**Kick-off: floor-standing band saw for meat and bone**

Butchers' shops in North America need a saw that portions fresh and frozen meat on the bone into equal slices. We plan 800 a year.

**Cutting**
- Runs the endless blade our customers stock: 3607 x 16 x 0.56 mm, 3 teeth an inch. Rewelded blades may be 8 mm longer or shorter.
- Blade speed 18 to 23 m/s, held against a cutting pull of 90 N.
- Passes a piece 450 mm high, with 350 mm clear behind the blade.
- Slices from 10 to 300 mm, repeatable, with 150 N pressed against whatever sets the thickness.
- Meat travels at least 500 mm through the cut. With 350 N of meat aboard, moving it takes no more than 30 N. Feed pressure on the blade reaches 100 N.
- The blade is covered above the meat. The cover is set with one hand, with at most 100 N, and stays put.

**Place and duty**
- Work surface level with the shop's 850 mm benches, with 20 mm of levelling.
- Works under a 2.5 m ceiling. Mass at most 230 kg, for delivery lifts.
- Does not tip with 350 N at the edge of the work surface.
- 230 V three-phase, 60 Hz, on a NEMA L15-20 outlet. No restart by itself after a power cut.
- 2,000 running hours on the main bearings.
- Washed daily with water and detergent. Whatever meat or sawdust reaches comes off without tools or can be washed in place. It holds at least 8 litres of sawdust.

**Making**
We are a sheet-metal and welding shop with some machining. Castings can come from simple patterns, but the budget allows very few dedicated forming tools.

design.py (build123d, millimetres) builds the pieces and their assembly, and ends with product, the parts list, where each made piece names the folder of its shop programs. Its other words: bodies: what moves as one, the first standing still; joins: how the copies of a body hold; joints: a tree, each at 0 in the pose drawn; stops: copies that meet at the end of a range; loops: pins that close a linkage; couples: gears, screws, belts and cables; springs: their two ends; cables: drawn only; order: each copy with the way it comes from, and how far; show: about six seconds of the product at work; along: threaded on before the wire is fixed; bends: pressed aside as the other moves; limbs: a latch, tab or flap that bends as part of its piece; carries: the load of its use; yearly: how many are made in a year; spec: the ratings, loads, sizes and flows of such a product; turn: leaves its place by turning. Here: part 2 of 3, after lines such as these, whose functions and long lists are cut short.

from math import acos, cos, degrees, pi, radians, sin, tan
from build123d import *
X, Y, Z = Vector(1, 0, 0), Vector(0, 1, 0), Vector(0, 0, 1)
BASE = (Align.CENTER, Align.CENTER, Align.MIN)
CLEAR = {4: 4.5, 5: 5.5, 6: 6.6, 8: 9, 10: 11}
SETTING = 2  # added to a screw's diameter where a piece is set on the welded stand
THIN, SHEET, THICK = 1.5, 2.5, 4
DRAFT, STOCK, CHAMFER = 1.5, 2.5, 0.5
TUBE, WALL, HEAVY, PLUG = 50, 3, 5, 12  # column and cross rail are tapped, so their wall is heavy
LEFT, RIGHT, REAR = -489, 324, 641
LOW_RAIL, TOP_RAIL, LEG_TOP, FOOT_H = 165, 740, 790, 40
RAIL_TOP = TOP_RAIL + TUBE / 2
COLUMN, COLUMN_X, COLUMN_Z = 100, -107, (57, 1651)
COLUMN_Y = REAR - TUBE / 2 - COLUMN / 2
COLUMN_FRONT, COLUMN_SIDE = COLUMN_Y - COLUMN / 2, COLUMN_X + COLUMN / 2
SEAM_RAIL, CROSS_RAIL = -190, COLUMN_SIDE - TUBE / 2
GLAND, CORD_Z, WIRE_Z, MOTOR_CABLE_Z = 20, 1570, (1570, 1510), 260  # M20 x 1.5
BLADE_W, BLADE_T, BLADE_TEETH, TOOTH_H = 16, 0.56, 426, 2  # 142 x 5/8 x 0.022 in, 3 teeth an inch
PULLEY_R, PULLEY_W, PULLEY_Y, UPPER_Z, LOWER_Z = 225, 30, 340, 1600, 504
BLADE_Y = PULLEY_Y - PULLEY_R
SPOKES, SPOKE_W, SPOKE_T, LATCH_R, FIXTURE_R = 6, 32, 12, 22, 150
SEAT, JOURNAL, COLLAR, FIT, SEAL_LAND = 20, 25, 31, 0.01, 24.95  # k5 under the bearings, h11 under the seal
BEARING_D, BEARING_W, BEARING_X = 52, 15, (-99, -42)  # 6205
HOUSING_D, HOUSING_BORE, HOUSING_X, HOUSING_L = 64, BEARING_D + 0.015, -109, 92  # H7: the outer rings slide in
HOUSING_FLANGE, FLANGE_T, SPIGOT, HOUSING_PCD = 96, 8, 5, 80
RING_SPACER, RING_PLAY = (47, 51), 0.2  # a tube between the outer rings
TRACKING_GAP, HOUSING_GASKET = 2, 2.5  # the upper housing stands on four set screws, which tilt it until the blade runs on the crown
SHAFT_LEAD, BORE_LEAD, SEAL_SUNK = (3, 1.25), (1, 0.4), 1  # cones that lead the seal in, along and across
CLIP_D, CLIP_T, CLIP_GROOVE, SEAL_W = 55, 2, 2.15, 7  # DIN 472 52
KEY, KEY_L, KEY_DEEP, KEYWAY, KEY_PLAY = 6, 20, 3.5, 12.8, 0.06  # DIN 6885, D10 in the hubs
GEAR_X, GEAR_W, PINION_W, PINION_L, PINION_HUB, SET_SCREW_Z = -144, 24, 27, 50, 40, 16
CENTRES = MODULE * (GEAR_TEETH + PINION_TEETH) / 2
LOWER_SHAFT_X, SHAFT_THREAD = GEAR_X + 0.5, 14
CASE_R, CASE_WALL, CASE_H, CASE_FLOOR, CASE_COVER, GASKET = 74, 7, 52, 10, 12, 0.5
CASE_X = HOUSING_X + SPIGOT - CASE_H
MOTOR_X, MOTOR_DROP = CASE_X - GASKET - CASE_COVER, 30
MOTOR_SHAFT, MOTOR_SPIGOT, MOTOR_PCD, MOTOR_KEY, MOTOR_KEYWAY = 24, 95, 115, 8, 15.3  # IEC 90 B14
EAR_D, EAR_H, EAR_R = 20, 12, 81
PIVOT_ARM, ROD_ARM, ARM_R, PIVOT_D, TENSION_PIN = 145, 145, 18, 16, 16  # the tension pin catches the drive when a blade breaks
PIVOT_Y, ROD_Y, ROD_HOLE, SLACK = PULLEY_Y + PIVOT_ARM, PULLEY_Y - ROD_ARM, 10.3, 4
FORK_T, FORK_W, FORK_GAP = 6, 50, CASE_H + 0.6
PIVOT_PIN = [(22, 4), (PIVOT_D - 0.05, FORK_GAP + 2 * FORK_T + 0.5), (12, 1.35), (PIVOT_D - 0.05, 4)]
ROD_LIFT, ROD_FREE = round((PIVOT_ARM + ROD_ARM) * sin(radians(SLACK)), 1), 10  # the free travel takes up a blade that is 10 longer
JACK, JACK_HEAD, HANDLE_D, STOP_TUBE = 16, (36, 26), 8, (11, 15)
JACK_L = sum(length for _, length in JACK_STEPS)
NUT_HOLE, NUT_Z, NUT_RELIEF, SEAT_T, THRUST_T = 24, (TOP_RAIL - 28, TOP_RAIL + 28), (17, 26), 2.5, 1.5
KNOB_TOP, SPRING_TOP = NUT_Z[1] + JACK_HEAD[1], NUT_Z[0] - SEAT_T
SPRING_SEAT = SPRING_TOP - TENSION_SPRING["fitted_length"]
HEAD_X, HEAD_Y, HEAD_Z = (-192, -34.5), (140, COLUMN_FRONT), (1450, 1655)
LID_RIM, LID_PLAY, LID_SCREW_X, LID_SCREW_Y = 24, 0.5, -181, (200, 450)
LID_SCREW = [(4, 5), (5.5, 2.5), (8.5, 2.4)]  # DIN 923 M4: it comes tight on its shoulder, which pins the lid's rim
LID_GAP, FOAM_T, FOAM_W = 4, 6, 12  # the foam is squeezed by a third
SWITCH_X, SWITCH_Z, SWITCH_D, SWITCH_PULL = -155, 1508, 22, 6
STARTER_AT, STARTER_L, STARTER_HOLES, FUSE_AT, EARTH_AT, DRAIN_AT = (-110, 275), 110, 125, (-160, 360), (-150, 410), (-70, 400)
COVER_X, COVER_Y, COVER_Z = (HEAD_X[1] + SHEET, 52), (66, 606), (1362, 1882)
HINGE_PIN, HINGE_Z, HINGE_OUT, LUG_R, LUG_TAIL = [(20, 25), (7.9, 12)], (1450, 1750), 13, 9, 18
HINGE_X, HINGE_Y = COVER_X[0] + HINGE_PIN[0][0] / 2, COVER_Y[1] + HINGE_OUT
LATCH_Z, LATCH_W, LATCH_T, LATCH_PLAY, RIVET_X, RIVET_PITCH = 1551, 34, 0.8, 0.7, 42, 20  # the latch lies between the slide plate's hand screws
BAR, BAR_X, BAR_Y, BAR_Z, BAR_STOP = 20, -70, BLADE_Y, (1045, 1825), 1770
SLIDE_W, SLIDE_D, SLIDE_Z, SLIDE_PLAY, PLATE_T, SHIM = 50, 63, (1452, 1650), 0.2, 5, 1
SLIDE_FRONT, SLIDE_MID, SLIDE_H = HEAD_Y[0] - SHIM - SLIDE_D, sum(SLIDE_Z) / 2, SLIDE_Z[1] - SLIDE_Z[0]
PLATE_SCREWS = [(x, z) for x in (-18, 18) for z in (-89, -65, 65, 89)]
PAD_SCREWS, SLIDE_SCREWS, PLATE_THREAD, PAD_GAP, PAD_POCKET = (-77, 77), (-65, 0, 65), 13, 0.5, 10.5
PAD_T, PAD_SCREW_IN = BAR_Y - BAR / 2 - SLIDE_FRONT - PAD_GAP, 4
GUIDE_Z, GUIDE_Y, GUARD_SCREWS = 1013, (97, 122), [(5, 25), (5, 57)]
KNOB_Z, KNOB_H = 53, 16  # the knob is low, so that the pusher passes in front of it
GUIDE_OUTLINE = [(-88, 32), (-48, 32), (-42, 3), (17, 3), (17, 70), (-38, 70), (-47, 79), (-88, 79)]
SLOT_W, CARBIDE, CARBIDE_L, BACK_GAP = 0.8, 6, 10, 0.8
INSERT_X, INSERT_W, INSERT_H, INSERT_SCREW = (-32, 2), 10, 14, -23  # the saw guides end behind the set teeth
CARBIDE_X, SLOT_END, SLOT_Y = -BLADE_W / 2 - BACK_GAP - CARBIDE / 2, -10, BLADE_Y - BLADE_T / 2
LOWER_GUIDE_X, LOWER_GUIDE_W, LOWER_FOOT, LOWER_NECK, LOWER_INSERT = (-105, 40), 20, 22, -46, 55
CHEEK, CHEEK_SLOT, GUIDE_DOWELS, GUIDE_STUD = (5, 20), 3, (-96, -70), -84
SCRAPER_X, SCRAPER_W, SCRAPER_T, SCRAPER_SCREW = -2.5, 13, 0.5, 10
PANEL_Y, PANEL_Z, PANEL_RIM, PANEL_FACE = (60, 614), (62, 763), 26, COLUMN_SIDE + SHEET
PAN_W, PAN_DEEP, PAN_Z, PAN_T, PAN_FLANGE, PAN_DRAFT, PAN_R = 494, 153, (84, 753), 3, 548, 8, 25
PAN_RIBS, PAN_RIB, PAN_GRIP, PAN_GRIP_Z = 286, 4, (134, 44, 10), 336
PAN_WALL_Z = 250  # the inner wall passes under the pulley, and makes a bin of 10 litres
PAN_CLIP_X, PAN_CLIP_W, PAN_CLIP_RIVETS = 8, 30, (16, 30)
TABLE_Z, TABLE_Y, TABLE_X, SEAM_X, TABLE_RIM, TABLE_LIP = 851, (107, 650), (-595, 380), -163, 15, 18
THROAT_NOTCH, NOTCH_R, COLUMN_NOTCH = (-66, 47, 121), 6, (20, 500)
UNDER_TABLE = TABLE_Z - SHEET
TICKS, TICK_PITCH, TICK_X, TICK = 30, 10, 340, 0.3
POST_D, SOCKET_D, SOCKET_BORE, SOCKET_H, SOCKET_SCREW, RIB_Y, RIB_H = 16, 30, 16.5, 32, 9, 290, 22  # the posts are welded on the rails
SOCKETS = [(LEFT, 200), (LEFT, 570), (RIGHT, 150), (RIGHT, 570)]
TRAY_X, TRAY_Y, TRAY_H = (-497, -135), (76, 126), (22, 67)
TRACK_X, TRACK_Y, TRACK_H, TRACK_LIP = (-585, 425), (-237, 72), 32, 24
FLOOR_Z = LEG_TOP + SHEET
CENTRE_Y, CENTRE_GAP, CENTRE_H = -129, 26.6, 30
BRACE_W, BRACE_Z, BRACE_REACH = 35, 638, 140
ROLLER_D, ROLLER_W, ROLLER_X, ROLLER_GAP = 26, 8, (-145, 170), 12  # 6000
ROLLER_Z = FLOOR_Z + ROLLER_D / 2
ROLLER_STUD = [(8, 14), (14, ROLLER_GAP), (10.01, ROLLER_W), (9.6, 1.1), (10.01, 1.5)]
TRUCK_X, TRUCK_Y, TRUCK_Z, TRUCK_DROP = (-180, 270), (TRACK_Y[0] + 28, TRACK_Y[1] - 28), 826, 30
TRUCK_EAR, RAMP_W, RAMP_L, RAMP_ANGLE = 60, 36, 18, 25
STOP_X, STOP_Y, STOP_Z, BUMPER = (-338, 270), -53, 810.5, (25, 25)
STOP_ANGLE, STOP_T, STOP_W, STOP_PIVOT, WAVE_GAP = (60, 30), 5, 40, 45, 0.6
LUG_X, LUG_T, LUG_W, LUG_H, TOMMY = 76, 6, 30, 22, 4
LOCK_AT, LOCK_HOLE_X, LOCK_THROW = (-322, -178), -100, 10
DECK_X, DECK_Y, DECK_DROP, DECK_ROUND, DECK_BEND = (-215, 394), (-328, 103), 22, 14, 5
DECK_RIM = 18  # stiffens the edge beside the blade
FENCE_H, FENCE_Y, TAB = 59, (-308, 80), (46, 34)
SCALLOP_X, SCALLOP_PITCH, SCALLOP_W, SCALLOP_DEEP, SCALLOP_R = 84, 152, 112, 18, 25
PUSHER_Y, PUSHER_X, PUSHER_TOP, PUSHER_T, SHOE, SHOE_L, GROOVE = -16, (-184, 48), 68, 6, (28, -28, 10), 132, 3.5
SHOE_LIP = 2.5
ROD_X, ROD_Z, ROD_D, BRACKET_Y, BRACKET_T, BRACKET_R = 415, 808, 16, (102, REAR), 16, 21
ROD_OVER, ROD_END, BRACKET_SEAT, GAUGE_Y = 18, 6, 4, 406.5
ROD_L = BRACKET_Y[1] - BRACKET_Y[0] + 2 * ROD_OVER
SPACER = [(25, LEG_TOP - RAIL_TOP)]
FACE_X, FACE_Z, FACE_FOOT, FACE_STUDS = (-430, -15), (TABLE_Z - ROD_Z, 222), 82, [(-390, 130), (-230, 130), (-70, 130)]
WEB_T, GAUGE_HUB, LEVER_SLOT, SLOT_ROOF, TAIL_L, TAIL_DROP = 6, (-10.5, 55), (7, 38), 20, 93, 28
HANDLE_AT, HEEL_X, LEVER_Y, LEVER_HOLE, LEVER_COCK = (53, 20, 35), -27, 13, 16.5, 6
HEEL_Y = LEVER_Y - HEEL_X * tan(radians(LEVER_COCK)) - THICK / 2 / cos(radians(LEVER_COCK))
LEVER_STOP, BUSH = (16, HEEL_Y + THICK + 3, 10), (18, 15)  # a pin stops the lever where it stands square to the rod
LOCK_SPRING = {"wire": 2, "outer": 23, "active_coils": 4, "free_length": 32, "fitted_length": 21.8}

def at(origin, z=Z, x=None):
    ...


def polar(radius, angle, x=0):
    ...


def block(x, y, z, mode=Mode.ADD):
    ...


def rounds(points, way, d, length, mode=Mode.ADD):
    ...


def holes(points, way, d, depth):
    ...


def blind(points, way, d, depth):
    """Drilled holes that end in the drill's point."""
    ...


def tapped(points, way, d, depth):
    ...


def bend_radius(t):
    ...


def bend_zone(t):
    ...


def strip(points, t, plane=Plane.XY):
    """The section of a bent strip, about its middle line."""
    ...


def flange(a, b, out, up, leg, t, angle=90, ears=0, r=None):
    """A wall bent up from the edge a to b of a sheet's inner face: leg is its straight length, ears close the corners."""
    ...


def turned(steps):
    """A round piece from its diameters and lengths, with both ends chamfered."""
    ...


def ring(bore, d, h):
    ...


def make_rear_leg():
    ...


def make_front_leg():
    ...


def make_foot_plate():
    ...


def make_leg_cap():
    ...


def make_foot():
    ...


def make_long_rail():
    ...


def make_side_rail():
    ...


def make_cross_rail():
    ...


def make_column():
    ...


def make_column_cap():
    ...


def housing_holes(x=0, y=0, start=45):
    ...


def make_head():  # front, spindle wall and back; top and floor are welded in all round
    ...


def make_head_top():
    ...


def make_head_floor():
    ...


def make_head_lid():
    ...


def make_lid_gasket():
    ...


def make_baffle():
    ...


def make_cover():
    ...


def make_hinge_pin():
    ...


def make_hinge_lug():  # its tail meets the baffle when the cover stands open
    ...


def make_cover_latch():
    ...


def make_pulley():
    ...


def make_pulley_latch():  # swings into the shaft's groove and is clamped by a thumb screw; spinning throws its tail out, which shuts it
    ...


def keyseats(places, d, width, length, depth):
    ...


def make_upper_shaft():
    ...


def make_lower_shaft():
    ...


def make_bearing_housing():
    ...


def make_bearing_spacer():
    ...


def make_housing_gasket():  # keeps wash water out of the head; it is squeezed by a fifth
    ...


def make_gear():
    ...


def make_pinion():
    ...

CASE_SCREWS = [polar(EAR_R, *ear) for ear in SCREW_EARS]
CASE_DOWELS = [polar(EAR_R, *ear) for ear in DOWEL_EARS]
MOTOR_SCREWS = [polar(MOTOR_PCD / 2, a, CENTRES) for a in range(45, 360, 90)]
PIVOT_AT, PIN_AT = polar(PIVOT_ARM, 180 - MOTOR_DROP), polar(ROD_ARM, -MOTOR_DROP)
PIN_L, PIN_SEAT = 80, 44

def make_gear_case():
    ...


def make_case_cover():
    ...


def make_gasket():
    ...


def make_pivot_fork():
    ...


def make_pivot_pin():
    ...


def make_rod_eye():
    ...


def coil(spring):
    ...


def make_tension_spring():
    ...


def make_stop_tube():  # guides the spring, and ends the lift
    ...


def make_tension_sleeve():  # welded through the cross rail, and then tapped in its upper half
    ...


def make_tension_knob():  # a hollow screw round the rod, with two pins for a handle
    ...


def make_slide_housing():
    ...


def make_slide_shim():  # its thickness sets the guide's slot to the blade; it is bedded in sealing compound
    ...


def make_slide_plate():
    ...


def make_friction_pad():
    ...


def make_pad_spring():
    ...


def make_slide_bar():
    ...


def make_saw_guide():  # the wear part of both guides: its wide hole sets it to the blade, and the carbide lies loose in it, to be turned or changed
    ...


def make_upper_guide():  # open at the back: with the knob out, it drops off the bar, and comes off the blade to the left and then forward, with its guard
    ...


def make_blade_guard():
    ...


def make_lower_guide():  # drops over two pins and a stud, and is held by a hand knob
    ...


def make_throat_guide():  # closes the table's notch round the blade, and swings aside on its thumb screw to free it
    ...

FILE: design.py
def pan_form(grow):
    """The inside of the scrap pan, grown by a wall: y up, z out from the panel."""
    bottom, top, deep = PAN_Z[0] - LOWER_Z - grow, PAN_Z[1] - LOWER_Z + 80, PAN_DEEP + grow
    lean = grow * tan(radians(PAN_DRAFT))
    with BuildPart() as form:
        with BuildSketch():
            with Locations((0, bottom - lean)):
                Rectangle(PAN_W + 2 * (grow + lean), top - bottom, align=(Align.CENTER, Align.MIN))
        extrude(amount=deep, taper=PAN_DRAFT)
        fillet(form.edges().filter_by(lambda e: e.center().Z > 1), PAN_R + grow)
        with BuildSketch(Plane.XY.offset(deep)):
            with Locations((0, PAN_GRIP_Z - LOWER_Z)):
                RectangleRounded(PAN_GRIP[0] - grow, PAN_GRIP[1] - grow, 12 - grow / 2)
        extrude(amount=PAN_GRIP[2], dir=-Z, taper=35, mode=Mode.SUBTRACT)
        for x in (-PAN_RIBS / 2, PAN_RIBS / 2):
            start = PAN_Z[0] - LOWER_Z + 2 * PAN_R
            rounds([(x, start, PAN_DEEP - 1)], Y, 2 * (PAN_RIB + grow), top - 2 * PAN_R - start)
            with Locations((x, start, PAN_DEEP - 1)):
                Sphere(PAN_RIB + grow, rotation=(90, 0, 0))
    return form.part


def make_scrap_pan():
    bottom, top = PANEL_Z[0] - LOWER_Z, PAN_Z[1] - LOWER_Z
    with BuildPart() as pan:
        add(pan_form(PAN_T))
        block((-PAN_FLANGE / 2, PAN_FLANGE / 2), (bottom, top + 100), (0, PAN_T))
        fillet(pan.faces().filter_by(Plane.XY).sort_by(Axis.Z)[1].inner_wires()[0].edges(), 1.5)
        add(pan_form(0), mode=Mode.SUBTRACT)
        split(bisect_by=Plane.XZ.offset(-top))
    return pan.part


def make_pan_wall():  # hot-gas welded into the pan's open side
    lean = PAN_T * tan(radians(PAN_DRAFT))
    with BuildPart() as wall:
        block((lean - PAN_W / 2, PAN_W / 2 - lean), (PAN_Z[0] + lean - LOWER_Z, PAN_WALL_Z - LOWER_Z), (0, PAN_T))
        fillet(wall.edges().filter_by(Axis.Z).group_by(Axis.Y)[0], PAN_R + 0.2)
    return wall.part


def make_pan_clip():  # on the hood; the pan's top edge snaps in behind it, and a finger lifts it off
    lie, hook = LATCH_T / 2, PANEL_FACE + PAN_DEEP + PAN_T + LATCH_T / 2
    with BuildPart() as clip:
        extrude(strip([(PAN_CLIP_X, lie), (hook, lie), (hook, -24), (hook + 28, -3)], LATCH_T, Plane.XZ), PAN_CLIP_W / 2, both=True)
        holes([(x, 0) for x in PAN_CLIP_RIVETS], Z, 4.1, LATCH_T)
    return clip.part


# ---- Tables: z = 0 is the top

def rim(a, b, out):
    return flange((*a, -SHEET), (*b, -SHEET), out, -Z, TABLE_RIM - bend_zone(SHEET), SHEET)


def rear_lip(x0, x1, end):
    rear = TABLE_Y[1] - bend_zone(SHEET)
    with BuildPart() as lip:
        add(flange((x0, rear, 0), (x1, rear, 0), Y, Z, TABLE_LIP - bend_radius(SHEET), SHEET))
        chamfer(lip.edges().filter_by(Axis.Y).group_by(Axis.Z)[-1].sort_by(Axis.X)[end], 13)
    return lip.part


def make_left_table():
    e = bend_zone(SHEET)
    x0, x1, y0, y1 = TABLE_X[0] + e, SEAM_X - 1 - e, TABLE_Y[0] + e, TABLE_Y[1] - e
    with BuildPart() as table:
        block((x0, x1), (y0, y1), (-SHEET, 0))
        add([rim((x0, y0), (x1, y0), -Y), rim((x0, y0), (x0, y1), -X), rim((x1, y0), (x1, y1), X), rear_lip(x0, x1, 0)])
    return table.part


def make_right_table():
    e = bend_zone(SHEET)
    x0, x1, y0, y1 = SEAM_X + e, TABLE_X[1] - e, TABLE_Y[0] + e, TABLE_Y[1] - e
    with BuildPart() as table:
        block((x0, x1), (y0, y1), (-SHEET, 0))
        block(THROAT_NOTCH[:2], (y0, THROAT_NOTCH[2]), (-SHEET, 0), Mode.SUBTRACT)
        fillet(table.edges().filter_by(Axis.Z).group_by(Axis.Y)[1], NOTCH_R)
        block((x0, COLUMN_NOTCH[0]), (COLUMN_NOTCH[1], y1), (-SHEET, 0), Mode.SUBTRACT)
        add([rim((x0, y0), (THROAT_NOTCH[0], y0), -Y), rim((THROAT_NOTCH[1], y0), (x1, y0), -Y),
             rim((x0, y0), (x0, COLUMN_NOTCH[1]), -X), rim((x1, y0), (x1, y1), X), rear_lip(COLUMN_NOTCH[0], x1, -1)])
        for a, b in ticks():
            block((a[0], b[0]), (a[1] - TICK / 4, a[1] + TICK / 4), (-TICK, 0), Mode.SUBTRACT)
    return table.part


def ticks():
    """The scale of slice thickness."""
    return [((TICK_X - (24 if k % 5 == 0 else 12), y), (TICK_X, y)) for k in range(1, TICKS + 1) for y in [BLADE_Y + k * TICK_PITCH]]


def make_table_post(less=0):
    return turned([(POST_D, UNDER_TABLE - RAIL_TOP - less)])


def make_short_post():
    return make_table_post(RIB_H)


def make_table_socket():  # welded under a table while it sits on its post, to which a wing screw clamps it
    with BuildPart() as socket:
        add(turned([(SOCKET_D, SOCKET_H)]))
        Hole(SOCKET_BORE / 2)
        holes([(0, 0, SOCKET_SCREW)], X, 8, SOCKET_D)
    return socket.part


def make_table_rib():  # lies on the short posts
    with BuildPart() as rib:
        block((CROSS_RAIL - 60, RIGHT + 30), (-THICK / 2, THICK / 2), (-RIB_H, 0))
        chamfer(rib.edges().filter_by(Axis.Y).group_by(Axis.Z)[0], 15)
    return rib.part


def make_scrap_tray():
    e = bend_zone(THIN)
    (x0, x1), y0, y1 = TRAY_X, TRAY_Y[0] + e, TRAY_Y[1] - e
    with BuildPart() as piece:
        block(TRAY_X, (y0, y1), (0, THIN))
        for a, b, out, h, angle in (((x0, y0), (x1, y0), -Y, TRAY_H[0], 90), ((x0, y1), (x1, y1), Y, TRAY_H[1], 90),
                                    ((x0, y0), (x0, y1), -X, TRAY_H[0], 90), ((x1, y0), (x1, y1), X, TRAY_H[0] + 8, 45)):
            add(flange((*a, THIN), (*b, THIN), out, Z, h - e, THIN, angle))
    return piece.part


# ---- Track and carriage

def make_track():
    front, rear, floor, top = TRACK_Y[0] + SHEET / 2, TRACK_Y[1] - SHEET / 2, SHEET / 2, TRACK_H - SHEET / 2
    line = [(TRACK_Y[0] + TRACK_LIP, top), (front, top), (front, floor), (rear, floor), (rear, top), (TRACK_Y[1] - TRACK_LIP, top)]
    with BuildPart() as track:
        extrude(strip(line, SHEET, Plane.YZ.offset(TRACK_X[0])), TRACK_X[1] - TRACK_X[0], X)
        holes([(LEFT, 0), (RIGHT, 0)], Z, 8 + SETTING, SHEET)
        holes([(x + s * (BUMPER[1] - STOP_PIVOT), STOP_Y) for x, s in zip(STOP_X, (-1, 1))], Z, 8.3, SHEET)
        holes([LOCK_AT], Z, 20.5, SHEET)
    return track.part


def make_centre_rail():
    side, top = (CENTRE_GAP + SHEET) / 2, CENTRE_H - bend_zone(SHEET)
    with BuildPart() as piece:
        extrude(strip([(-side, top), (-side, SHEET / 2), (side, SHEET / 2), (side, CENTRE_H)], SHEET, Plane.YZ.offset(TRACK_X[0])), TRACK_X[1] - TRACK_X[0], X)
        add(flange(*[(x, -side - SHEET / 2, top) for x in TRACK_X], Z, -Y, 6, SHEET, 180))
    return piece.part


def make_brace():
    lie, top = -THICK / 2, LEG_TOP - BRACE_Z - THICK / 2
    with BuildPart() as brace:
        extrude(strip([(lie, -20), (lie, 26), (-BRACE_REACH, top), (-BRACE_REACH - 35, top)], THICK, Plane.YZ), BRACE_W / 2, both=True)
        fillet(brace.edges().filter_by(Axis.Y).group_by(Axis.Z)[0], 8)
        holes([(0, 0, 0)], -Y, CLEAR[8], THICK)
    return brace.part

def make_stop_bracket():  # its pivot lies ahead of the bumper, so a blow draws it into line; a quarter turn by hand lets the carriage roll off
    with BuildPart() as bracket:
        block((-STOP_T, STOP_ANGLE[0] - STOP_T), (-STOP_W / 2, STOP_W / 2), (0, STOP_T))
        block((-STOP_T, 0), (-STOP_W / 2, STOP_W / 2), (0, STOP_ANGLE[1]))
        holes([(0, 0, STOP_Z - FLOOR_Z)], -X, 6, STOP_T)
        holes([(STOP_PIVOT, 0)], Z, 8.2, STOP_T)
    return bracket.part

def deck_form(less):
    """What lies under the carriage's top face (0) or under its underside (one thickness)."""
    front, flank, low = DECK_Y[0], SCALLOP_DEEP, -DECK_DROP - 20
    corners = [(SCALLOP_X + k * SCALLOP_PITCH + u, front + v) for k in (-1, 0, 1)
               for u, v in ((-SCALLOP_W / 2, 0), (flank - SCALLOP_W / 2, flank), (SCALLOP_W / 2 - flank, flank), (SCALLOP_W / 2, 0))]
    left, right, rear, fence = DECK_X[0] - 30, DECK_X[1] + 40, DECK_Y[1], DECK_X[1] - SHEET + less
    with BuildPart() as form:
        with BuildSketch(Plane.XY.offset(low)) as plan:
            Polygon((left, front), *corners, (right, front), (right, rear), (left, rear), align=None)
            fillet(plan.vertices().filter_by_position(Axis.X, left + 1, right - 1), SCALLOP_R)
            if less:
                offset(amount=-less)
        extrude(amount=-low - less)
        fillet(form.edges().group_by(Axis.Z)[-1].filter_by(lambda e: e.center().Y < front + 2 * flank), DECK_ROUND - less)
        fillet(form.edges().group_by(Axis.Z)[-1].sort_by(Axis.Y)[-1], DECK_BEND + SHEET - less)
        block((fence, right), (front - 30, rear + 30), (low, FENCE_H + 15 - less))
        fillet(form.edges().filter_by(lambda e: abs(e.center().X - fence) < 0.01 and front - 1 < e.center().Y < rear + 1 and low + 1 < e.center().Z < 1), DECK_BEND + less)
    return form.part


def make_carriage():
    root = DECK_X[1] - SHEET - DECK_BEND
    with BuildPart() as carriage:
        add(deck_form(0))
        add(deck_form(SHEET), mode=Mode.SUBTRACT)
        with BuildPart(mode=Mode.INTERSECT) as trim:
            block((root, DECK_X[1] + 1), FENCE_Y, (-DECK_DROP, FENCE_H))
            fillet(trim.edges().filter_by(Axis.X).group_by(Axis.Z)[-1].sort_by(Axis.Y)[0], 12)
            block((DECK_X[0], root), (DECK_Y[0] - 1, 0), (-DECK_DROP, 1))
            block((DECK_X[0], root), (0, DECK_Y[1] + 1), (-DECK_RIM, 1))
    return carriage.part


def make_fence_tab():  # stops the pusher; welded on
    with BuildPart() as tab:
        with BuildSketch(Plane.XZ) as outline:
            Rectangle(*TAB, align=(Align.MIN, Align.MAX))
            fillet(outline.vertices().group_by(Axis.X)[-1], 7)
        extrude(amount=SHEET)
    return tab.part


def make_truck():  # carries the rollers under the carriage; the ramp at its left end presses the lock's plunger down
    e, top = bend_zone(THICK), UNDER_TABLE - TRUCK_Z
    x, y = ((low + e, high - e) for low, high in (TRUCK_X, TRUCK_Y))
    with BuildPart() as truck:
        block(x, y, (0, THICK))
        for v, s in zip(y, (-1, 1)):
            add(flange((x[0], v, 0), (x[1], v, 0), Y * s, -Z, TRUCK_DROP - bend_radius(THICK), THICK))
        add(flange((x[1], y[0], THICK), (x[1], y[1], THICK), X, Z, top - e, THICK, ears=TRUCK_EAR))
        add(flange((x[0], y[0] + RAMP_W + THICK, THICK), (x[0], y[1], THICK), -X, Z, top - e, THICK))
        block((TRUCK_X[0], TRUCK_X[0] + THICK), (y[1], y[1] + TRUCK_EAR), (e, top))
        add(flange((x[0], y[0], THICK), (x[0], y[0] + RAMP_W, THICK), -X, Z, RAMP_L, THICK, RAMP_ANGLE))
        holes([(u, TRUCK_Y[0], ROLLER_Z - TRUCK_Z) for u in ROLLER_X], Y, 8.3, TRUCK_Y[1] - TRUCK_Y[0])
        holes([(u, CENTRE_Y) for u in ROLLER_X], Z, 8.3, THICK)
        holes([(LOCK_HOLE_X, LOCK_AT[1])], Z, 10 + SETTING, THICK)
        block((LUG_X - 0.15, LUG_X + LUG_T + 0.15), (STOP_Y - LUG_W / 2 - 0.15, STOP_Y + LUG_W / 2 + 0.15), (0, THICK), Mode.SUBTRACT)
    return truck.part


def make_stop_lug():  # hangs through the truck; above it, it is a rib under the middle of the carriage
    reach = TRUCK_EAR - bend_zone(THICK)
    with BuildPart() as lug:
        block((0, LUG_T), (STOP_Y - LUG_W / 2, STOP_Y + LUG_W / 2), (-LUG_H, THICK))
        block((0, LUG_T), (TRUCK_Y[0] - reach, TRUCK_Y[1] + reach), (THICK, UNDER_TABLE - TRUCK_Z))
    return lug.part


def make_roller_stud():  # a bar through the collar holds it while its nut is tightened
    with BuildPart() as stud:
        add(turned(ROLLER_STUD))
        holes([(-10, 0, ROLLER_STUD[0][1] + ROLLER_GAP / 2)], X, TOMMY, 20)
    return stud.part


def pusher_casting():
    """The origin lies in the roof of the groove, on the plate's back."""
    (left, right), (w, low, high) = PUSHER_X, SHOE
    with BuildPart() as casting:
        with BuildSketch(Plane.XZ) as outline:
            Polygon((left, -FENCE_H), (-12, -FENCE_H), (-5, low), (w / 2 + 1, low), (w / 2 + 1, -7), (right, -7), (right, PUSHER_TOP), (left, PUSHER_TOP), align=None)
            fillet([v for v in outline.vertices() if not -20 < v.X < 20], 12)
        extrude(amount=PUSHER_T + 4, taper=2 * DRAFT)
        with BuildPart(mode=Mode.SUBTRACT):
            with BuildSketch(Plane.XZ.offset(PUSHER_T)) as field:
                Polygon((left + 9, 9 - FENCE_H), (-21, 9 - FENCE_H), (-21, 2), (right - 9, 2), (right - 9, PUSHER_TOP - 9), (left + 9, PUSHER_TOP - 9), align=None)
                fillet(field.vertices(), 5)
            extrude(amount=4, taper=-30)
        fillet([edge for face in casting.faces().filter_by(Plane.XZ).sort_by(Axis.Y)[:2] for edge in face.edges()], 3)
        with BuildSketch(Plane.XZ) as shoe:
            side = [(w / 2, low), (w / 2, high - 11), (w / 2 + SHOE_LIP, high - 7), (w / 2 + SHOE_LIP, high)]
            Polygon(*side, *[(-x, z) for x, z in side[::-1]], align=None)
            fillet(shoe.vertices(), 3)
        extrude(amount=SHOE_L, taper=1)
    return casting.part


def make_pusher():
    with BuildPart() as pusher:
        add(pusher_casting())
        block((-GROOVE / 2, GROOVE / 2), (-SHOE_L, 0), (-FENCE_H, 0), Mode.SUBTRACT)
    return pusher.part


# ---- Gauge plate

def bracket_casting():
    """The origin lies on the rod's axis, in the middle of the eye."""
    foot, root = LEG_TOP - ROD_Z, RIGHT - ROD_X
    with BuildPart() as casting:
        with BuildSketch(Plane.XZ) as outline:
            Polygon((root - 20, foot), (0, foot), (0, BRACKET_R - 3), (root + 36, BRACKET_R - 3), (root + 16, BRACKET_SEAT), (root - 20, BRACKET_SEAT), align=None)
            fillet(outline.vertices().filter_by_position(Axis.X, root, -1), 15)
            Circle(BRACKET_R)
        extrude(amount=BRACKET_T / 2, both=True)
        with BuildPart(mode=Mode.INTERSECT):
            with BuildSketch():
                with Locations((root - 16, -BRACKET_T / 2)):
                    RectangleRounded(BRACKET_R + 20 - root, BRACKET_T, 5, align=Align.MIN)
            extrude(amount=BRACKET_R + 1, taper=DRAFT, both=True)
    return casting.part


def make_rod_bracket():
    with BuildPart() as bracket:
        add(bracket_casting())
        holes([(0, BRACKET_T / 2, 0)], -Y, ROD_D + 0.05, BRACKET_T)
        holes([(0, 0, -BRACKET_R)], Z, 6, BRACKET_R)
        holes([(RIGHT - ROD_X, 0, BRACKET_R)], -Z, CLEAR[8], 2 * BRACKET_R)
    return bracket.part


def make_bracket_spacer():  # welded on the rail, and tapped for the bracket's bolt
    with BuildPart() as spacer:
        add(turned(SPACER))
        Hole(4)
    return spacer.part


def make_gauge_rod():
    with BuildPart() as rod:
        Cylinder(ROD_D / 2, ROD_L, align=BASE)
        fillet(rod.edges().filter_by(GeomType.CIRCLE), ROD_END)
    return rod.part


def gauge_casting():
    back, (left, right), low = Plane.XZ, (FACE_X[0] + 8, FACE_X[1] - 3), FACE_Z[0] + 6
    with BuildPart() as casting:
        with BuildSketch(back):  # the web behind the face
            with Locations((left, low)):
                RectangleRounded(right - left, FACE_Z[1] - 10 - low, 8, align=Align.MIN)
        extrude(amount=WEB_T, dir=Y, taper=DRAFT)
        with BuildPart():  # ribs along the bottom and up the end
            with BuildSketch(back):
                Polygon((left + 30, low + 2), (right - 2, low + 2), (right - 2, FACE_Z[1] - 20), (right - 11, FACE_Z[1] - 20), (right - 11, low + 11), (left + 30, low + 11), align=None)
            extrude(amount=36, dir=Y, taper=DRAFT)
            split(bisect_by=Plane((right, 36, low + 20), z_dir=(-0.07, 1, 0.17)), keep=Keep.BOTTOM)
        fillet(casting.edges().filter_by_position(Axis.Y, WEB_T - 0.01, WEB_T + 0.01).filter_by(
            lambda e: e.length > 100 and (abs(e.center().Z - low - 11) < 1 or abs(e.center().X - right + 11) < 1)), 3)
        with BuildSketch(back) as arm:  # the arm that takes the handle
            Polygon((-32, 21), (HANDLE_AT[0], 21), (HANDLE_AT[0], 49), (10, 49), (right + 2, 70), (-32, 70), align=None)
            fillet(arm.vertices().filter_by_position(Axis.X, 0, 20), 40)
            fillet(arm.vertices().filter_by(lambda v: abs(v.X) > 31 or v.Y > 69), 5)
        extrude(amount=2 * HANDLE_AT[1] - 4, dir=Y, taper=DRAFT)
        with BuildSketch(back) as hub:
            Polygon((-33, -9), (0, -BRACKET_R), (BRACKET_R, 0), (BRACKET_R, 34), (-33, 34), align=None)
            fillet(hub.vertices(), 5)
            Circle(BRACKET_R + 0.5)
        extrude(amount=GAUGE_HUB[1], dir=Y, taper=DRAFT)
        with BuildSketch(back) as tail:  # the front eye, and the tail that meets the stand when the plate is swung up
            with Locations(Rot(0, 0, -TAIL_DROP)):
                Polygon((0, -14), (TAIL_L + 6, -5.5), (TAIL_L + 6, 5.5), (0, 14), align=None)
            Circle(BRACKET_R + 0.5)
            fillet(tail.vertices().filter_by(lambda v: v.X > 0 and abs(v.Y) > 1), 5)
        extrude(amount=-GAUGE_HUB[0], taper=4 * DRAFT)
        fillet(casting.edges().group_by(Axis.Y)[0], 2.5)
    return casting.part


def lever_slot():
    """Its front wall has a ledge, on whose edge the lever rocks."""
    front, rear = LEVER_SLOT
    with BuildSketch() as slot:
        Polygon((-55, HEEL_Y), (HEEL_X, HEEL_Y), (HEEL_X + HEEL_Y - front, front), (55, front), (55, rear), (-55, rear), align=None)
        fillet(slot.vertices().group_by(Axis.Y)[0].sort_by(Axis.X)[0], 9)
    return slot.sketch


def make_gauge_frame():
    with BuildPart() as frame:
        add(gauge_casting())
        extrude(Pos(0, 0, SLOT_ROOF) * lever_slot(), SLOT_ROOF + 30, -Z, mode=Mode.SUBTRACT)
        holes([(0, GAUGE_HUB[0], 0)], Y, BUSH[0], GAUGE_HUB[1] - GAUGE_HUB[0])
        blind([LEVER_STOP], Z, 6, 24)
        holes([(x, 0, z) for x, z in FACE_STUDS], Y, CLEAR[5], WEB_T)
        tapped([HANDLE_AT], -X, 8, 18)
    return frame.part


def make_gauge_face():
    (left, right), (low, high) = FACE_X, FACE_Z
    with BuildPart() as face:
        block(FACE_X, (-THIN, 0), (low + 3, high))
        block((left, left + FACE_FOOT), (-THIN, 0), (low, low + 3))
        add(flange((right, 0, low + 32), (right, 0, high), X, Y, 15, THIN, 35))
    return face.part


def make_lock_lever():  # cocks on the rod under its spring
    with BuildPart() as lever:
        with BuildSketch(Plane.XZ) as outline:
            Polygon((-32, -10), (0, -20), (72, -17), (72, SLOT_ROOF - 1), (-32, SLOT_ROOF - 1), align=None)
            fillet(outline.vertices().group_by(Axis.X)[-1], 17)
            fillet(outline.vertices().filter_by_position(Axis.X, -40, 1), 5)
            Circle(LEVER_HOLE / 2, mode=Mode.SUBTRACT)
        extrude(amount=THICK / 2, both=True)
    return lever.part


def make_lock_spring():
    return coil(LOCK_SPRING)


# ---- Bought parts

def screw(d, length, head, h, kind="socket"):
    with BuildPart() as piece:
        if kind == "hex":
            with BuildSketch():
                RegularPolygon(head / 2, 6, major_radius=False)
            extrude(amount=h)
        else:
            Cylinder(head / 2, h, align=BASE)
            if kind == "button":
                fillet(piece.edges().group_by(Axis.Z)[-1], 0.8 * h)
            with BuildSketch(Plane.XY.offset(h)):
                RegularPolygon(0.3 * d, 6, major_radius=False)
            extrude(amount=-h / 2, mode=Mode.SUBTRACT)
        rounds([(0, 0, 0)], -Z, d, length)
    return piece.part


def cap_screw(d, length):  # ISO 4762
    return screw(d, length, {5: 8.5, 6: 10, 8: 13}[d], d)


def button_screw(d, length):  # ISO 7380
    return screw(d, length, {4: 7.6, 5: 9.5, 6: 10.5, 8: 14}[d], 0.55 * d, "button")


def hex_bolt(length):  # ISO 4017 M8
    return screw(8, length, 13, 5.3, "hex")


def nut(d, thin=False):  # ISO 7040 with a nylon insert, or a thin ISO 4035; from M12, panel nuts
    flats, h = {5: (8, 6.2), 6: (10, 7), 8: (13, 9.2), 10: (16, 11.4), 12: (17, 3), 20: (30, 10), 22: (27, 4)}[d]
    with BuildPart() as piece:
        with BuildSketch():
            RegularPolygon(flats / 2, 6, major_radius=False)
        extrude(amount=d / 2 if thin else h)
        Hole(d / 2)
    return piece.part


def set_screw(d, length):  # ISO 4026
    with BuildPart() as piece:
        rounds([(0, 0, 0)], -Z, d, length)
        with BuildSketch():
            RegularPolygon(d / 4, 6, major_radius=False)
        extrude(amount=-0.6 * d, mode=Mode.SUBTRACT)
    return piece.part


def knurled_nut():  # DIN 466 M5
    with BuildPart() as piece:
        add(stack([(10, 6.5), (20, 5)]))
        Hole(2.5)
    return piece.part


def stack(steps, z=0):
    with BuildPart() as piece:
        for d, length in steps:
            rounds([(0, 0, z)], Z, d, length)
            z += length
    return piece.part


def grooved_pin(d, length):
    return stack([(1.0025 * d, length / 2), (d, length / 2)])


def star_knob(d, hub, h, stud=0, bore=0):
    with BuildPart() as knob:
        with BuildSketch(Plane.XY.offset(h)) as star:
            Circle(d / 2)
            with PolarLocations(0.62 * d, 8):
                Circle(0.16 * d, mode=Mode.SUBTRACT)
            fillet(star.vertices(), 2)
        extrude(amount=-12)
        fillet(knob.edges().group_by(Axis.Z)[-1], 1.5)
        Cylinder(hub / 2, h, align=BASE)
        if stud:
            rounds([(0, 0, 0)], -Z, 8, stud)
        if bore:
            Hole(bore / 2)
    return knob.part


def wing_screw():  # DIN 316 M8 x 16
    with BuildPart() as piece:
        add(stack([(8, 16), (16, 10)], -16))
        with BuildSketch(Plane.XZ):
            Polygon((-6, 2), (6, 2), (19.5, 12), (19.5, 20), (-19.5, 20), (-19.5, 12), align=None)
        extrude(amount=1.6, both=True)
    return piece.part


def gauge_handle():
    with BuildPart() as handle:
        Cone(10.5, 14, 82, align=BASE)
        fillet(handle.edges().group_by(Axis.Z)[-1], 4)
        rounds([(0, 0, 0)], -Z, 8, 15)
    return handle.part


def key(width, height, length):  # DIN 6885 A, lying on +x
    with BuildPart() as piece:
        with BuildSketch(Plane((0, 0, 0), Z, X)):
            SlotOverall(length, width)
        extrude(amount=height)
    return piece.part


def circlip(bore, d, t):
    with BuildPart() as clip:
        add(ring(bore, d, t))
        block((0, d), (-d / 10, d / 10), (0, t), Mode.SUBTRACT)
    return clip.part


def rivet(grip):
    with BuildPart() as piece:
        with BuildSketch(Plane.XZ):
            with BuildLine():
                Polyline((3.5, 0), (2, 0), (2, -grip), (3.5, -grip))
                RadiusArc((3.5, -grip), (0, -grip - 2.4), 3.8)
                Line((0, -grip - 2.4), (0, 2.4))
                RadiusArc((0, 2.4), (3.5, 0), 3.8)
            make_face()
        revolve(axis=Axis.Z)
    return piece.part


def e_clip():  # DIN 6799 12
    with BuildPart() as clip:
        add(ring(12, 23, 1.3))
        block((0, 12), (-5.2, 5.2), (0, 1.3), Mode.SUBTRACT)
    return clip.part


def gland():  # M20 x 1.5
    with BuildPart() as piece:
        add(stack([(GLAND, 10), (22, 24)], -10))
        fillet(piece.edges().group_by(Axis.Z)[-1], 4)
        with BuildSketch():
            RegularPolygon(12, 6, major_radius=False)
        extrude(amount=5)
        Hole(6.1)
    return piece.part


BOX_OUT, BOX_Z = 135, -166  # the motor's terminal box


def motor():  # its face is z = 0
    with BuildPart() as body:
        add(stack([(180, 90), (172, 205), (140, 25), (MOTOR_SPIGOT, 3)], -320))
        fillet(body.edges().group_by(Axis.Z)[0], 25)
        block((80, BOX_OUT), (-22, 22), (BOX_Z - 25, BOX_Z + 25))
        with BuildPart() as box:
            block((BOX_OUT - 28, BOX_OUT + 28), (-32, 32), (BOX_Z - 42, BOX_Z + 42))
            fillet(box.edges().filter_by(Axis.X), 6)
        with Locations((BOX_OUT, 0, BOX_Z + 42)):
            Cone(15, 9, 25, align=BASE)
        holes([(0, 0, 3)], -Z, MOTOR_SHAFT + 1.2, 43)
        holes([(0, 0, 3)], -Z, MOTOR_SPIGOT - 15, 4)
        holes([(x - CENTRES, y) for x, y in MOTOR_SCREWS], -Z, 8, 16)
    return body.part


def motor_shaft():
    with BuildPart() as shaft:
        add(stack([(MOTOR_SHAFT + 1, 40), (MOTOR_SHAFT, PINION_L)], -40))
        keyseats([PINION_L / 2], MOTOR_SHAFT, MOTOR_KEY, 40, 4)
    return shaft.part


def blade():  # about the lower pulley's axis, teeth toward +z
    rise, r = UPPER_Z - LOWER_Z, PULLEY_R + BLADE_T / 2
    with BuildPart() as band:
        with BuildSketch(Plane.XY.offset(-BLADE_W / 2)):
            SlotCenterPoint((0, rise / 2), (0, rise), 2 * (PULLEY_R + BLADE_T))
            SlotCenterPoint((0, rise / 2), (0, rise), 2 * PULLEY_R, mode=Mode.SUBTRACT)
        extrude(amount=BLADE_W)
        with BuildSketch(mode=Mode.PRIVATE) as middle:
            SlotCenterPoint((0, rise / 2), (0, rise), 2 * r)
        path = middle.wire()
        pitch = path.length / BLADE_TEETH
        with BuildPart(mode=Mode.PRIVATE) as gullet:
            with BuildSketch(Plane.XZ):
                Polygon((0.3, BLADE_W / 2), (pitch - 0.5, BLADE_W / 2 - TOOTH_H), (pitch - 0.3, BLADE_W / 2), align=None)
            extrude(amount=1, both=True)
        places = [k / BLADE_TEETH for k in range(BLADE_TEETH)]
        add([at(path @ u, Z, path % u) * gullet.part for u in places], mode=Mode.SUBTRACT)
    return band.part


def switch():  # its panel is z = 0
    with BuildPart() as body:
        add(stack([(SWITCH_D, 50), (29, 6), (18, 12)], -50))
        holes([(0, 0, 18)], -Z, 10.2, 30 + SWITCH_PULL)
    return body.part


def switch_knob():
    with BuildPart() as knob:
        add(stack([(10, 50), (46, 10)], -12))
        fillet(knob.edges().filter_by(lambda e: e.length > 100), 3)
        holes([(0, 0, 48)], -Z, 36, 0.5)
    return knob.part


def starter():
    with BuildPart() as body:
        block((-22.5, 22.5), (-STARTER_HOLES / 2 - 6, STARTER_HOLES / 2 + 6), (0, 4))
        block((-22.5, 22.5), (-STARTER_L / 2, STARTER_L / 2), (0, 92))
        holes([(0, s * STARTER_HOLES / 2) for s in (-1, 1)], Z, CLEAR[4], 4)
    return body.part


def fuse_holder():  # its panel is z = 0
    return stack([(16, 12), (12, 12), (10, 24)], -12)


def lock_body():  # the track's underside is z = 0
    with BuildPart() as body:
        add(stack([(25, 14), (20, 33)], -14))
        Hole(5.05)
    return body.part


def lock_plunger():
    return stack([(10, 168)], -135)


def mains_plug():  # NEMA L15-20P
    with BuildPart() as piece:
        add(stack([(44, 55), (28, 25)]))
        with PolarLocations(12, 4):
            Box(1.6, 8, 18, align=(Align.CENTER, Align.CENTER, Align.MAX))
    return piece.part


# ---- Places

CORNERS = [(x, y) for y in (0, REAR) for x in (LEFT, RIGHT)]
HEAD, PANEL = Pos(HEAD_X[1], PULLEY_Y, UPPER_Z), Pos(PANEL_FACE, PULLEY_Y, LOWER_Z)
UPPER = at((0, PULLEY_Y, UPPER_Z), X, Y)
LOWER = at((0, PULLEY_Y, LOWER_Z), X, (0, *polar(1, 180 + MOTOR_DROP)))
WHEELS = (LOWER, UPPER)
CASE, MOTOR = LOWER * Pos(0, 0, CASE_X), LOWER * Pos(CENTRES, 0, MOTOR_X)
FLIP = Rot(180, 0, 0)
FORK_X = CASE_X + CASE_H / 2
PIN_X = FORK_X - FORK_GAP / 2 - FORK_T - PIVOT_PIN[0][1]
GUIDE, LOWER_GUIDE = Pos(0, SLOT_Y, GUIDE_Z), Pos(0, SLOT_Y, RAIL_TOP)
SLIDE = Pos(BAR_X, SLIDE_FRONT, SLIDE_MID)
SCRAPERS = [LOWER_GUIDE * Pos(SCRAPER_X, 0) * Rot(0, 0, a) for a in (0, 180)]

INSERTS = [GUIDE * Pos(0, 0, GUIDE_OUTLINE[3][1]), LOWER_GUIDE * Pos(0, 0, LOWER_INSERT)]
ROD, PAN = Pos(CROSS_RAIL, ROD_Y), at((PANEL_FACE, PULLEY_Y, LOWER_Z), X, Y)

TABLE_CLAMPS = [Pos(x, y, UNDER_TABLE - SOCKET_H) * Rot(0, 0, 180 * (x == LEFT)) for x, y in SOCKETS]
STOPS = [Pos(x + s * BUMPER[1], STOP_Y, FLOOR_Z) * Rot(0, 0, 90 + s * 90) for x, s in zip(STOP_X, (-1, 1))]
ROLLERS = ([at((x, y, ROLLER_Z), way) for y, way in zip(TRUCK_Y, (-Y, Y)) for x in ROLLER_X]
           + [at((x, CENTRE_Y, TRUCK_Z), -Z) for x in ROLLER_X])
FENCE_X = DECK_X[1] - SHEET / 2
BRACKETS = [Pos(ROD_X, BRACKET_Y[0], ROD_Z), Pos(ROD_X, BRACKET_Y[1], ROD_Z)]
SLEEVES = [at((x, TUBE / 2, BRACE_Z), Y) for x in (LEFT, RIGHT)]
GAUGE = Pos(ROD_X, GAUGE_Y, ROD_Z)
SWITCH = at((SWITCH_X, HEAD_Y[0], SWITCH_Z), -Y)
HEAD_FLOOR = HEAD_Z[0] + THICK
LID_EARTH = at((HEAD_X[0] - LID_GAP, EARTH_AT[1], SWITCH_Z), X)
GLANDS = ([at((COLUMN_X, COLUMN_Y + COLUMN / 2, CORD_Z), Y), at((COLUMN_X, COLUMN_FRONT, MOTOR_CABLE_Z), -Y)]
          + [at((COLUMN_X, COLUMN_FRONT - THICK, z), -Y) for z in WIRE_Z])
PLUG_AT = Vector(-260, 730, 22)

if __name__ == "__main__":
    cap_6x20, button_4x8, button_5x10, nut_6, nut_8 = cap_screw(6, 20), button_screw(4, 8), button_screw(5, 10), nut(6), nut(8)
    thumb_screw, key_6, dowel = stack([(5, 12), (10, 7.5), (20, 4)], -12), key(KEY, KEY, KEY_L), grooved_pin(6, 24)
    front_leg, rear_leg, foot, foot_plate, leg_cap = make_front_leg(), make_rear_leg(), make_foot(), make_foot_plate(), make_leg_cap()
    long_rail, side_rail, post = make_long_rail(), make_side_rail(), make_table_post()
    pulley, housing, bracket, stud = make_pulley(), make_bearing_housing(), make_rod_bracket(), make_roller_stud()
    assembly = Compound(children=[
        *[Pos(*p, FOOT_H + PLUG) * front_leg for p in CORNERS[:2]],  # Front leg
        *[Pos(*p, FOOT_H + PLUG) * rear_leg for p in CORNERS[2:]],  # Rear leg
        *[Pos(*p, FOOT_H) * foot_plate for p in CORNERS],  # Foot plate
        *[Pos(*p, LEG_TOP - PLUG) * leg_cap for p in CORNERS],  # Leg cap
        *[Pos(*p) * foot for p in CORNERS],  # Foot
        *[Pos(LEFT, y, z) * Rot(0, 0, -90) * long_rail for y in (0, REAR) for z in (LOW_RAIL, TOP_RAIL)],  # Long rail
        *[Pos(x, 0, LOW_RAIL) * side_rail for x in (LEFT, RIGHT)],  # Side rail
        *[Pos(x, 0, TOP_RAIL) * side_rail for x in (LEFT, SEAM_RAIL, RIGHT)],  # Top rail
        Pos(CROSS_RAIL, 0, TOP_RAIL) * make_cross_rail(),  # Cross rail-1
        Pos(COLUMN_X, COLUMN_Y) * make_column(),  # Column-1
        Pos(COLUMN_X, COLUMN_Y, COLUMN_Z[1]) * make_column_cap(),  # Column cap-1
        Pos(FORK_X, PIVOT_Y, LOWER_Z) * make_pivot_fork(),  # Pivot fork-1

        HEAD * make_head(),  # Head-1
        Pos(0, 0, HEAD_Z[1] - THICK) * make_head_top(),  # Head top-1
        Pos(0, 0, HEAD_Z[0]) * make_head_floor(),  # Head floor-1
        at((*DRAIN_AT, HEAD_Z[0]), -Z) * stack([(12, THICK), (17, 10)], -THICK),  # Drain plug-1
        HEAD * make_head_lid(),  # Head lid-1
        at((HEAD_X[0] - LID_GAP, sum(HEAD_Y) / 2, sum(HEAD_Z) / 2), X, Y) * make_lid_gasket(),  # Lid gasket-1
        *[at((LID_SCREW_X, y, z), Z * s) * stack(LID_SCREW, -LID_SCREW[0][1]) for y in LID_SCREW_Y for z, s in zip(HEAD_Z, (-1, 1))],  # Lid screw
        HEAD * make_baffle(),  # Baffle-1
        HEAD * make_cover(),  # Cover-1
        *[Pos(HINGE_X, HINGE_Y, z) * make_hinge_pin() for z in HINGE_Z],  # Hinge pin
        *[Pos(HINGE_X, HINGE_Y, z + HINGE_PIN[0][1]) * make_hinge_lug() for z in HINGE_Z],  # Hinge lug
        Pos(0, COVER_Y[0], LATCH_Z) * make_cover_latch(),  # Cover latch-1
        *[at((RIVET_X, COVER_Y[0] - LATCH_T, LATCH_Z + s * RIVET_PITCH / 2), -Y) * rivet(THIN + LATCH_T) for s in (-1, 1)],  # Rivet

        *[w * pulley for w in WHEELS],  # Pulley
        *[w * Pos(0, 0, PULLEY_W / 2) * make_pulley_latch() for w in WHEELS],  # Pulley latch
        *[w * Pos(-LATCH_R, 0, PULLEY_W / 2 + SHEET) * thumb_screw for w in WHEELS],  # Latch screw
        LOWER * Pos(0, 0, LOWER_SHAFT_X) * make_lower_shaft(),  # Lower shaft-1
        UPPER * Pos(0, 0, BEARING_X[0]) * make_upper_shaft(),  # Upper shaft-1
        *[w * Pos(SEAT / 2 - KEY_DEEP, 0, x) * key_6 for w, x in ((LOWER, 0), (UPPER, 0), (LOWER, GEAR_X + GEAR_W / 2))],  # Key
        *[p * housing for p in (LOWER * Pos(0, 0, HOUSING_X), UPPER * Pos(0, 0, HOUSING_X + HOUSING_L) * FLIP)],  # Bearing housing
        *[w * Pos(0, 0, x) * ring(JOURNAL, 33.6, BEARING_W) for w in WHEELS for x in BEARING_X],  # Bearing inner
        *[w * Pos(0, 0, x) * ring(34.2, BEARING_D, BEARING_W) for w in WHEELS for x in BEARING_X],  # Bearing outer
        *[w * Pos(0, 0, BEARING_X[0] + BEARING_W + RING_PLAY / 2) * make_bearing_spacer() for w in WHEELS],  # Bearing spacer
        *[w * Pos(0, 0, x) * circlip(46, CLIP_D, CLIP_T) for w in WHEELS for x in (BEARING_X[0] - CLIP_T, BEARING_X[1] + BEARING_W)],  # Bore circlip
        *[w * Pos(0, 0, HOUSING_X + HOUSING_L - SEAL_W - SEAL_SUNK) * ring(SEAL_LAND, BEARING_D + 0.1, SEAL_W) for w in WHEELS],  # Shaft seal
        *[LOWER * Pos(*p, HOUSING_X + SPIGOT + FLANGE_T) * cap_6x20 for p in housing_holes()],  # Lower housing screw
        UPPER * Pos(0, 0, COVER_X[0]) * make_housing_gasket(),  # Housing gasket-1
        *[UPPER * Pos(*p, COVER_X[0] + 12) * set_screw(6, 12) for p in housing_holes(start=0)],  # Tracking screw
        *[UPPER * Pos(*p, COVER_X[0] + TRACKING_GAP + FLANGE_T) * ring(6, 11, 1) for p in housing_holes()],  # Sealing washer
        *[UPPER * Pos(*p, COVER_X[0] + TRACKING_GAP + FLANGE_T + 1) * cap_screw(6, 25) for p in housing_holes()],  # Upper housing screw
        *[UPPER * Pos(*p, HEAD_X[1] - THICK) * FLIP * nut_6 for p in housing_holes()],  # Housing nut
        at((0, PULLEY_Y, LOWER_Z), X, Y) * blade(),  # Blade-1

        CASE * make_gear_case(),  # Gear case-1
        CASE * Pos(0, 0, -GASKET) * make_gasket(),  # Gasket-1
        LOWER * Pos(0, 0, MOTOR_X) * make_case_cover(),  # Case cover-1
        *[CASE * Pos(*p, EAR_H) * cap_screw(6, 25) for p in CASE_SCREWS],  # Case screw
        *[CASE * Pos(*p, EAR_H) * FLIP * dowel for p in CASE_DOWELS],  # Case dowel
        LOWER * Pos(0, 0, GEAR_X) * make_gear(),  # Gear-1
        LOWER * Pos(0, 0, GEAR_X - 2) * ring(6.6, 28, 2),  # Gear washer-1
        LOWER * Pos(0, 0, GEAR_X - 2) * FLIP * button_screw(6, 12),  # Gear screw-1
        MOTOR * motor(),  # Motor-1
        MOTOR * motor_shaft(),  # Motor shaft-1
        MOTOR * Pos(MOTOR_SHAFT / 2 - 4, 0, PINION_L / 2) * key(MOTOR_KEY, 7, 40),  # Motor key-1
        MOTOR * make_pinion(),  # Pinion-1
        MOTOR * at((0, MOTOR_SHAFT / 2 + 8, SET_SCREW_Z), Y) * stack([(6, 8)], -8),  # Pinion screw-1
        *[CASE * Pos(*p, -GASKET) * cap_screw(8, 25) for p in MOTOR_SCREWS],  # Motor screw
        at((PIN_X, PIVOT_Y, LOWER_Z), X) * make_pivot_pin(),  # Pivot pin-1
        at((PIN_X + PIVOT_PIN[0][1] + PIVOT_PIN[1][1], PIVOT_Y, LOWER_Z), X, Y) * e_clip(),  # Pivot clip-1
        CASE * Pos(*PIN_AT, CASE_H - PIN_SEAT) * grooved_pin(TENSION_PIN, PIN_L),  # Tension pin-1
        ROD * Pos(0, 0, LOWER_Z) * make_rod_eye(),  # Rod eye-1
        ROD * Pos(0, 0, LOWER_Z + 320) * stack([(10, 300)], -300),  # Tension rod-1
        *[ROD * at((0, 0, z), way) * nut(10) for z, way in ((SPRING_SEAT - SEAT_T, -Z), (KNOB_TOP + THRUST_T + ROD_FREE, Z))],  # Rod nut
        *[ROD * Pos(0, 0, z) * ring(10.5, 30, SEAT_T) for z in (SPRING_SEAT - SEAT_T, SPRING_TOP)],  # Seat washer
        ROD * Pos(0, 0, SPRING_SEAT) * make_tension_spring(),  # Tension spring-1
        ROD * Pos(0, 0, SPRING_SEAT) * make_stop_tube(),  # Stop tube-1
        ROD * Pos(0, 0, NUT_Z[0]) * make_tension_sleeve(),  # Tension sleeve-1
        ROD * Pos(0, 0, KNOB_TOP - JACK_L) * make_tension_knob(),  # Tension knob-1
        *[ROD * at((6 * s, 0, KNOB_TOP - HANDLE_D), X * s) * grooved_pin(HANDLE_D, 40) for s in (-1, 1)],  # Tension handle
        ROD * Pos(0, 0, KNOB_TOP) * ring(10.3, 20, THRUST_T),  # Rod washer-1

        SLIDE * make_slide_housing(),  # Slide housing-1
        SLIDE * Pos(0, SLIDE_D) * make_slide_shim(),  # Slide shim-1
        *[at((BAR_X, HEAD_Y[0] + THICK, SLIDE_MID + z), Y) * ring(8.4, 16, 1.6) for z in SLIDE_SCREWS],  # Slide washer
        *[at((BAR_X, HEAD_Y[0] + THICK + 1.6, SLIDE_MID + z), Y) * cap_screw(8, 20) for z in SLIDE_SCREWS],  # Slide screw
        SLIDE * make_slide_plate(),  # Slide plate-1
        *[SLIDE * at((x, -PLATE_T, z), -Y) * stack([(5, 16), (10, 7.5), (20, 4)], -16) for x, z in PLATE_SCREWS],  # Plate screw
        SLIDE * Pos(0, PAD_GAP) * make_friction_pad(),  # Friction pad-1
        *[SLIDE * at((0, PAD_SCREW_IN, z), Y) * make_pad_spring() for z in PAD_SCREWS],  # Pad spring
        *[SLIDE * at((0, PAD_SCREW_IN - 16, z), -Y) * set_screw(10, 16) for z in PAD_SCREWS],  # Pad screw
        *[SLIDE * at((0, -PLATE_T, z), -Y, Z) * nut(10, thin=True) for z in PAD_SCREWS],  # Pad nut
        Pos(BAR_X, BAR_Y, BAR_Z[0]) * make_slide_bar(),  # Slide bar-1
        at((BAR_X, BAR_Y + BAR / 2, BAR_STOP), Y) * cap_screw(6, 10),  # Bar stop-1
        GUIDE * make_upper_guide(),  # Upper guide-1
        at((BAR_X, GUIDE_Y[0], GUIDE_Z + KNOB_Z), -Y) * star_knob(46, 20, KNOB_H, stud=25),  # Guide knob-1
        GUIDE * make_blade_guard(),  # Blade guard-1
        *[at((x, GUIDE_Y[0] - THIN, GUIDE_Z + z), -Y) * button_5x10 for x, z in GUARD_SCREWS],  # Guard screw
        *[p * make_saw_guide() for p in INSERTS],  # Saw guide
        *[p * Pos(CARBIDE_X, 0, INSERT_H - CARBIDE_L) * stack([(CARBIDE, CARBIDE_L)]) for p in INSERTS],  # Back-up block
        *[p * at((INSERT_SCREW, s * INSERT_W / 2, INSERT_H / 2), Y * s) * button_screw(5, 16) for p, s in zip(INSERTS, (1, -1))],  # Saw guide screw
        LOWER_GUIDE * make_lower_guide(),  # Lower guide-1
        *[LOWER_GUIDE * Pos(x, 0, -12) * dowel for x in GUIDE_DOWELS],  # Lower guide pin
        LOWER_GUIDE * Pos(GUIDE_STUD, 0) * stack([(8, 40)]),  # Lower guide stud-1
        LOWER_GUIDE * Pos(GUIDE_STUD, 0, LOWER_FOOT) * star_knob(40, 16, 25, bore=8),  # Lower guide knob-1
        LOWER_GUIDE * make_throat_guide(),  # Throat guide-1
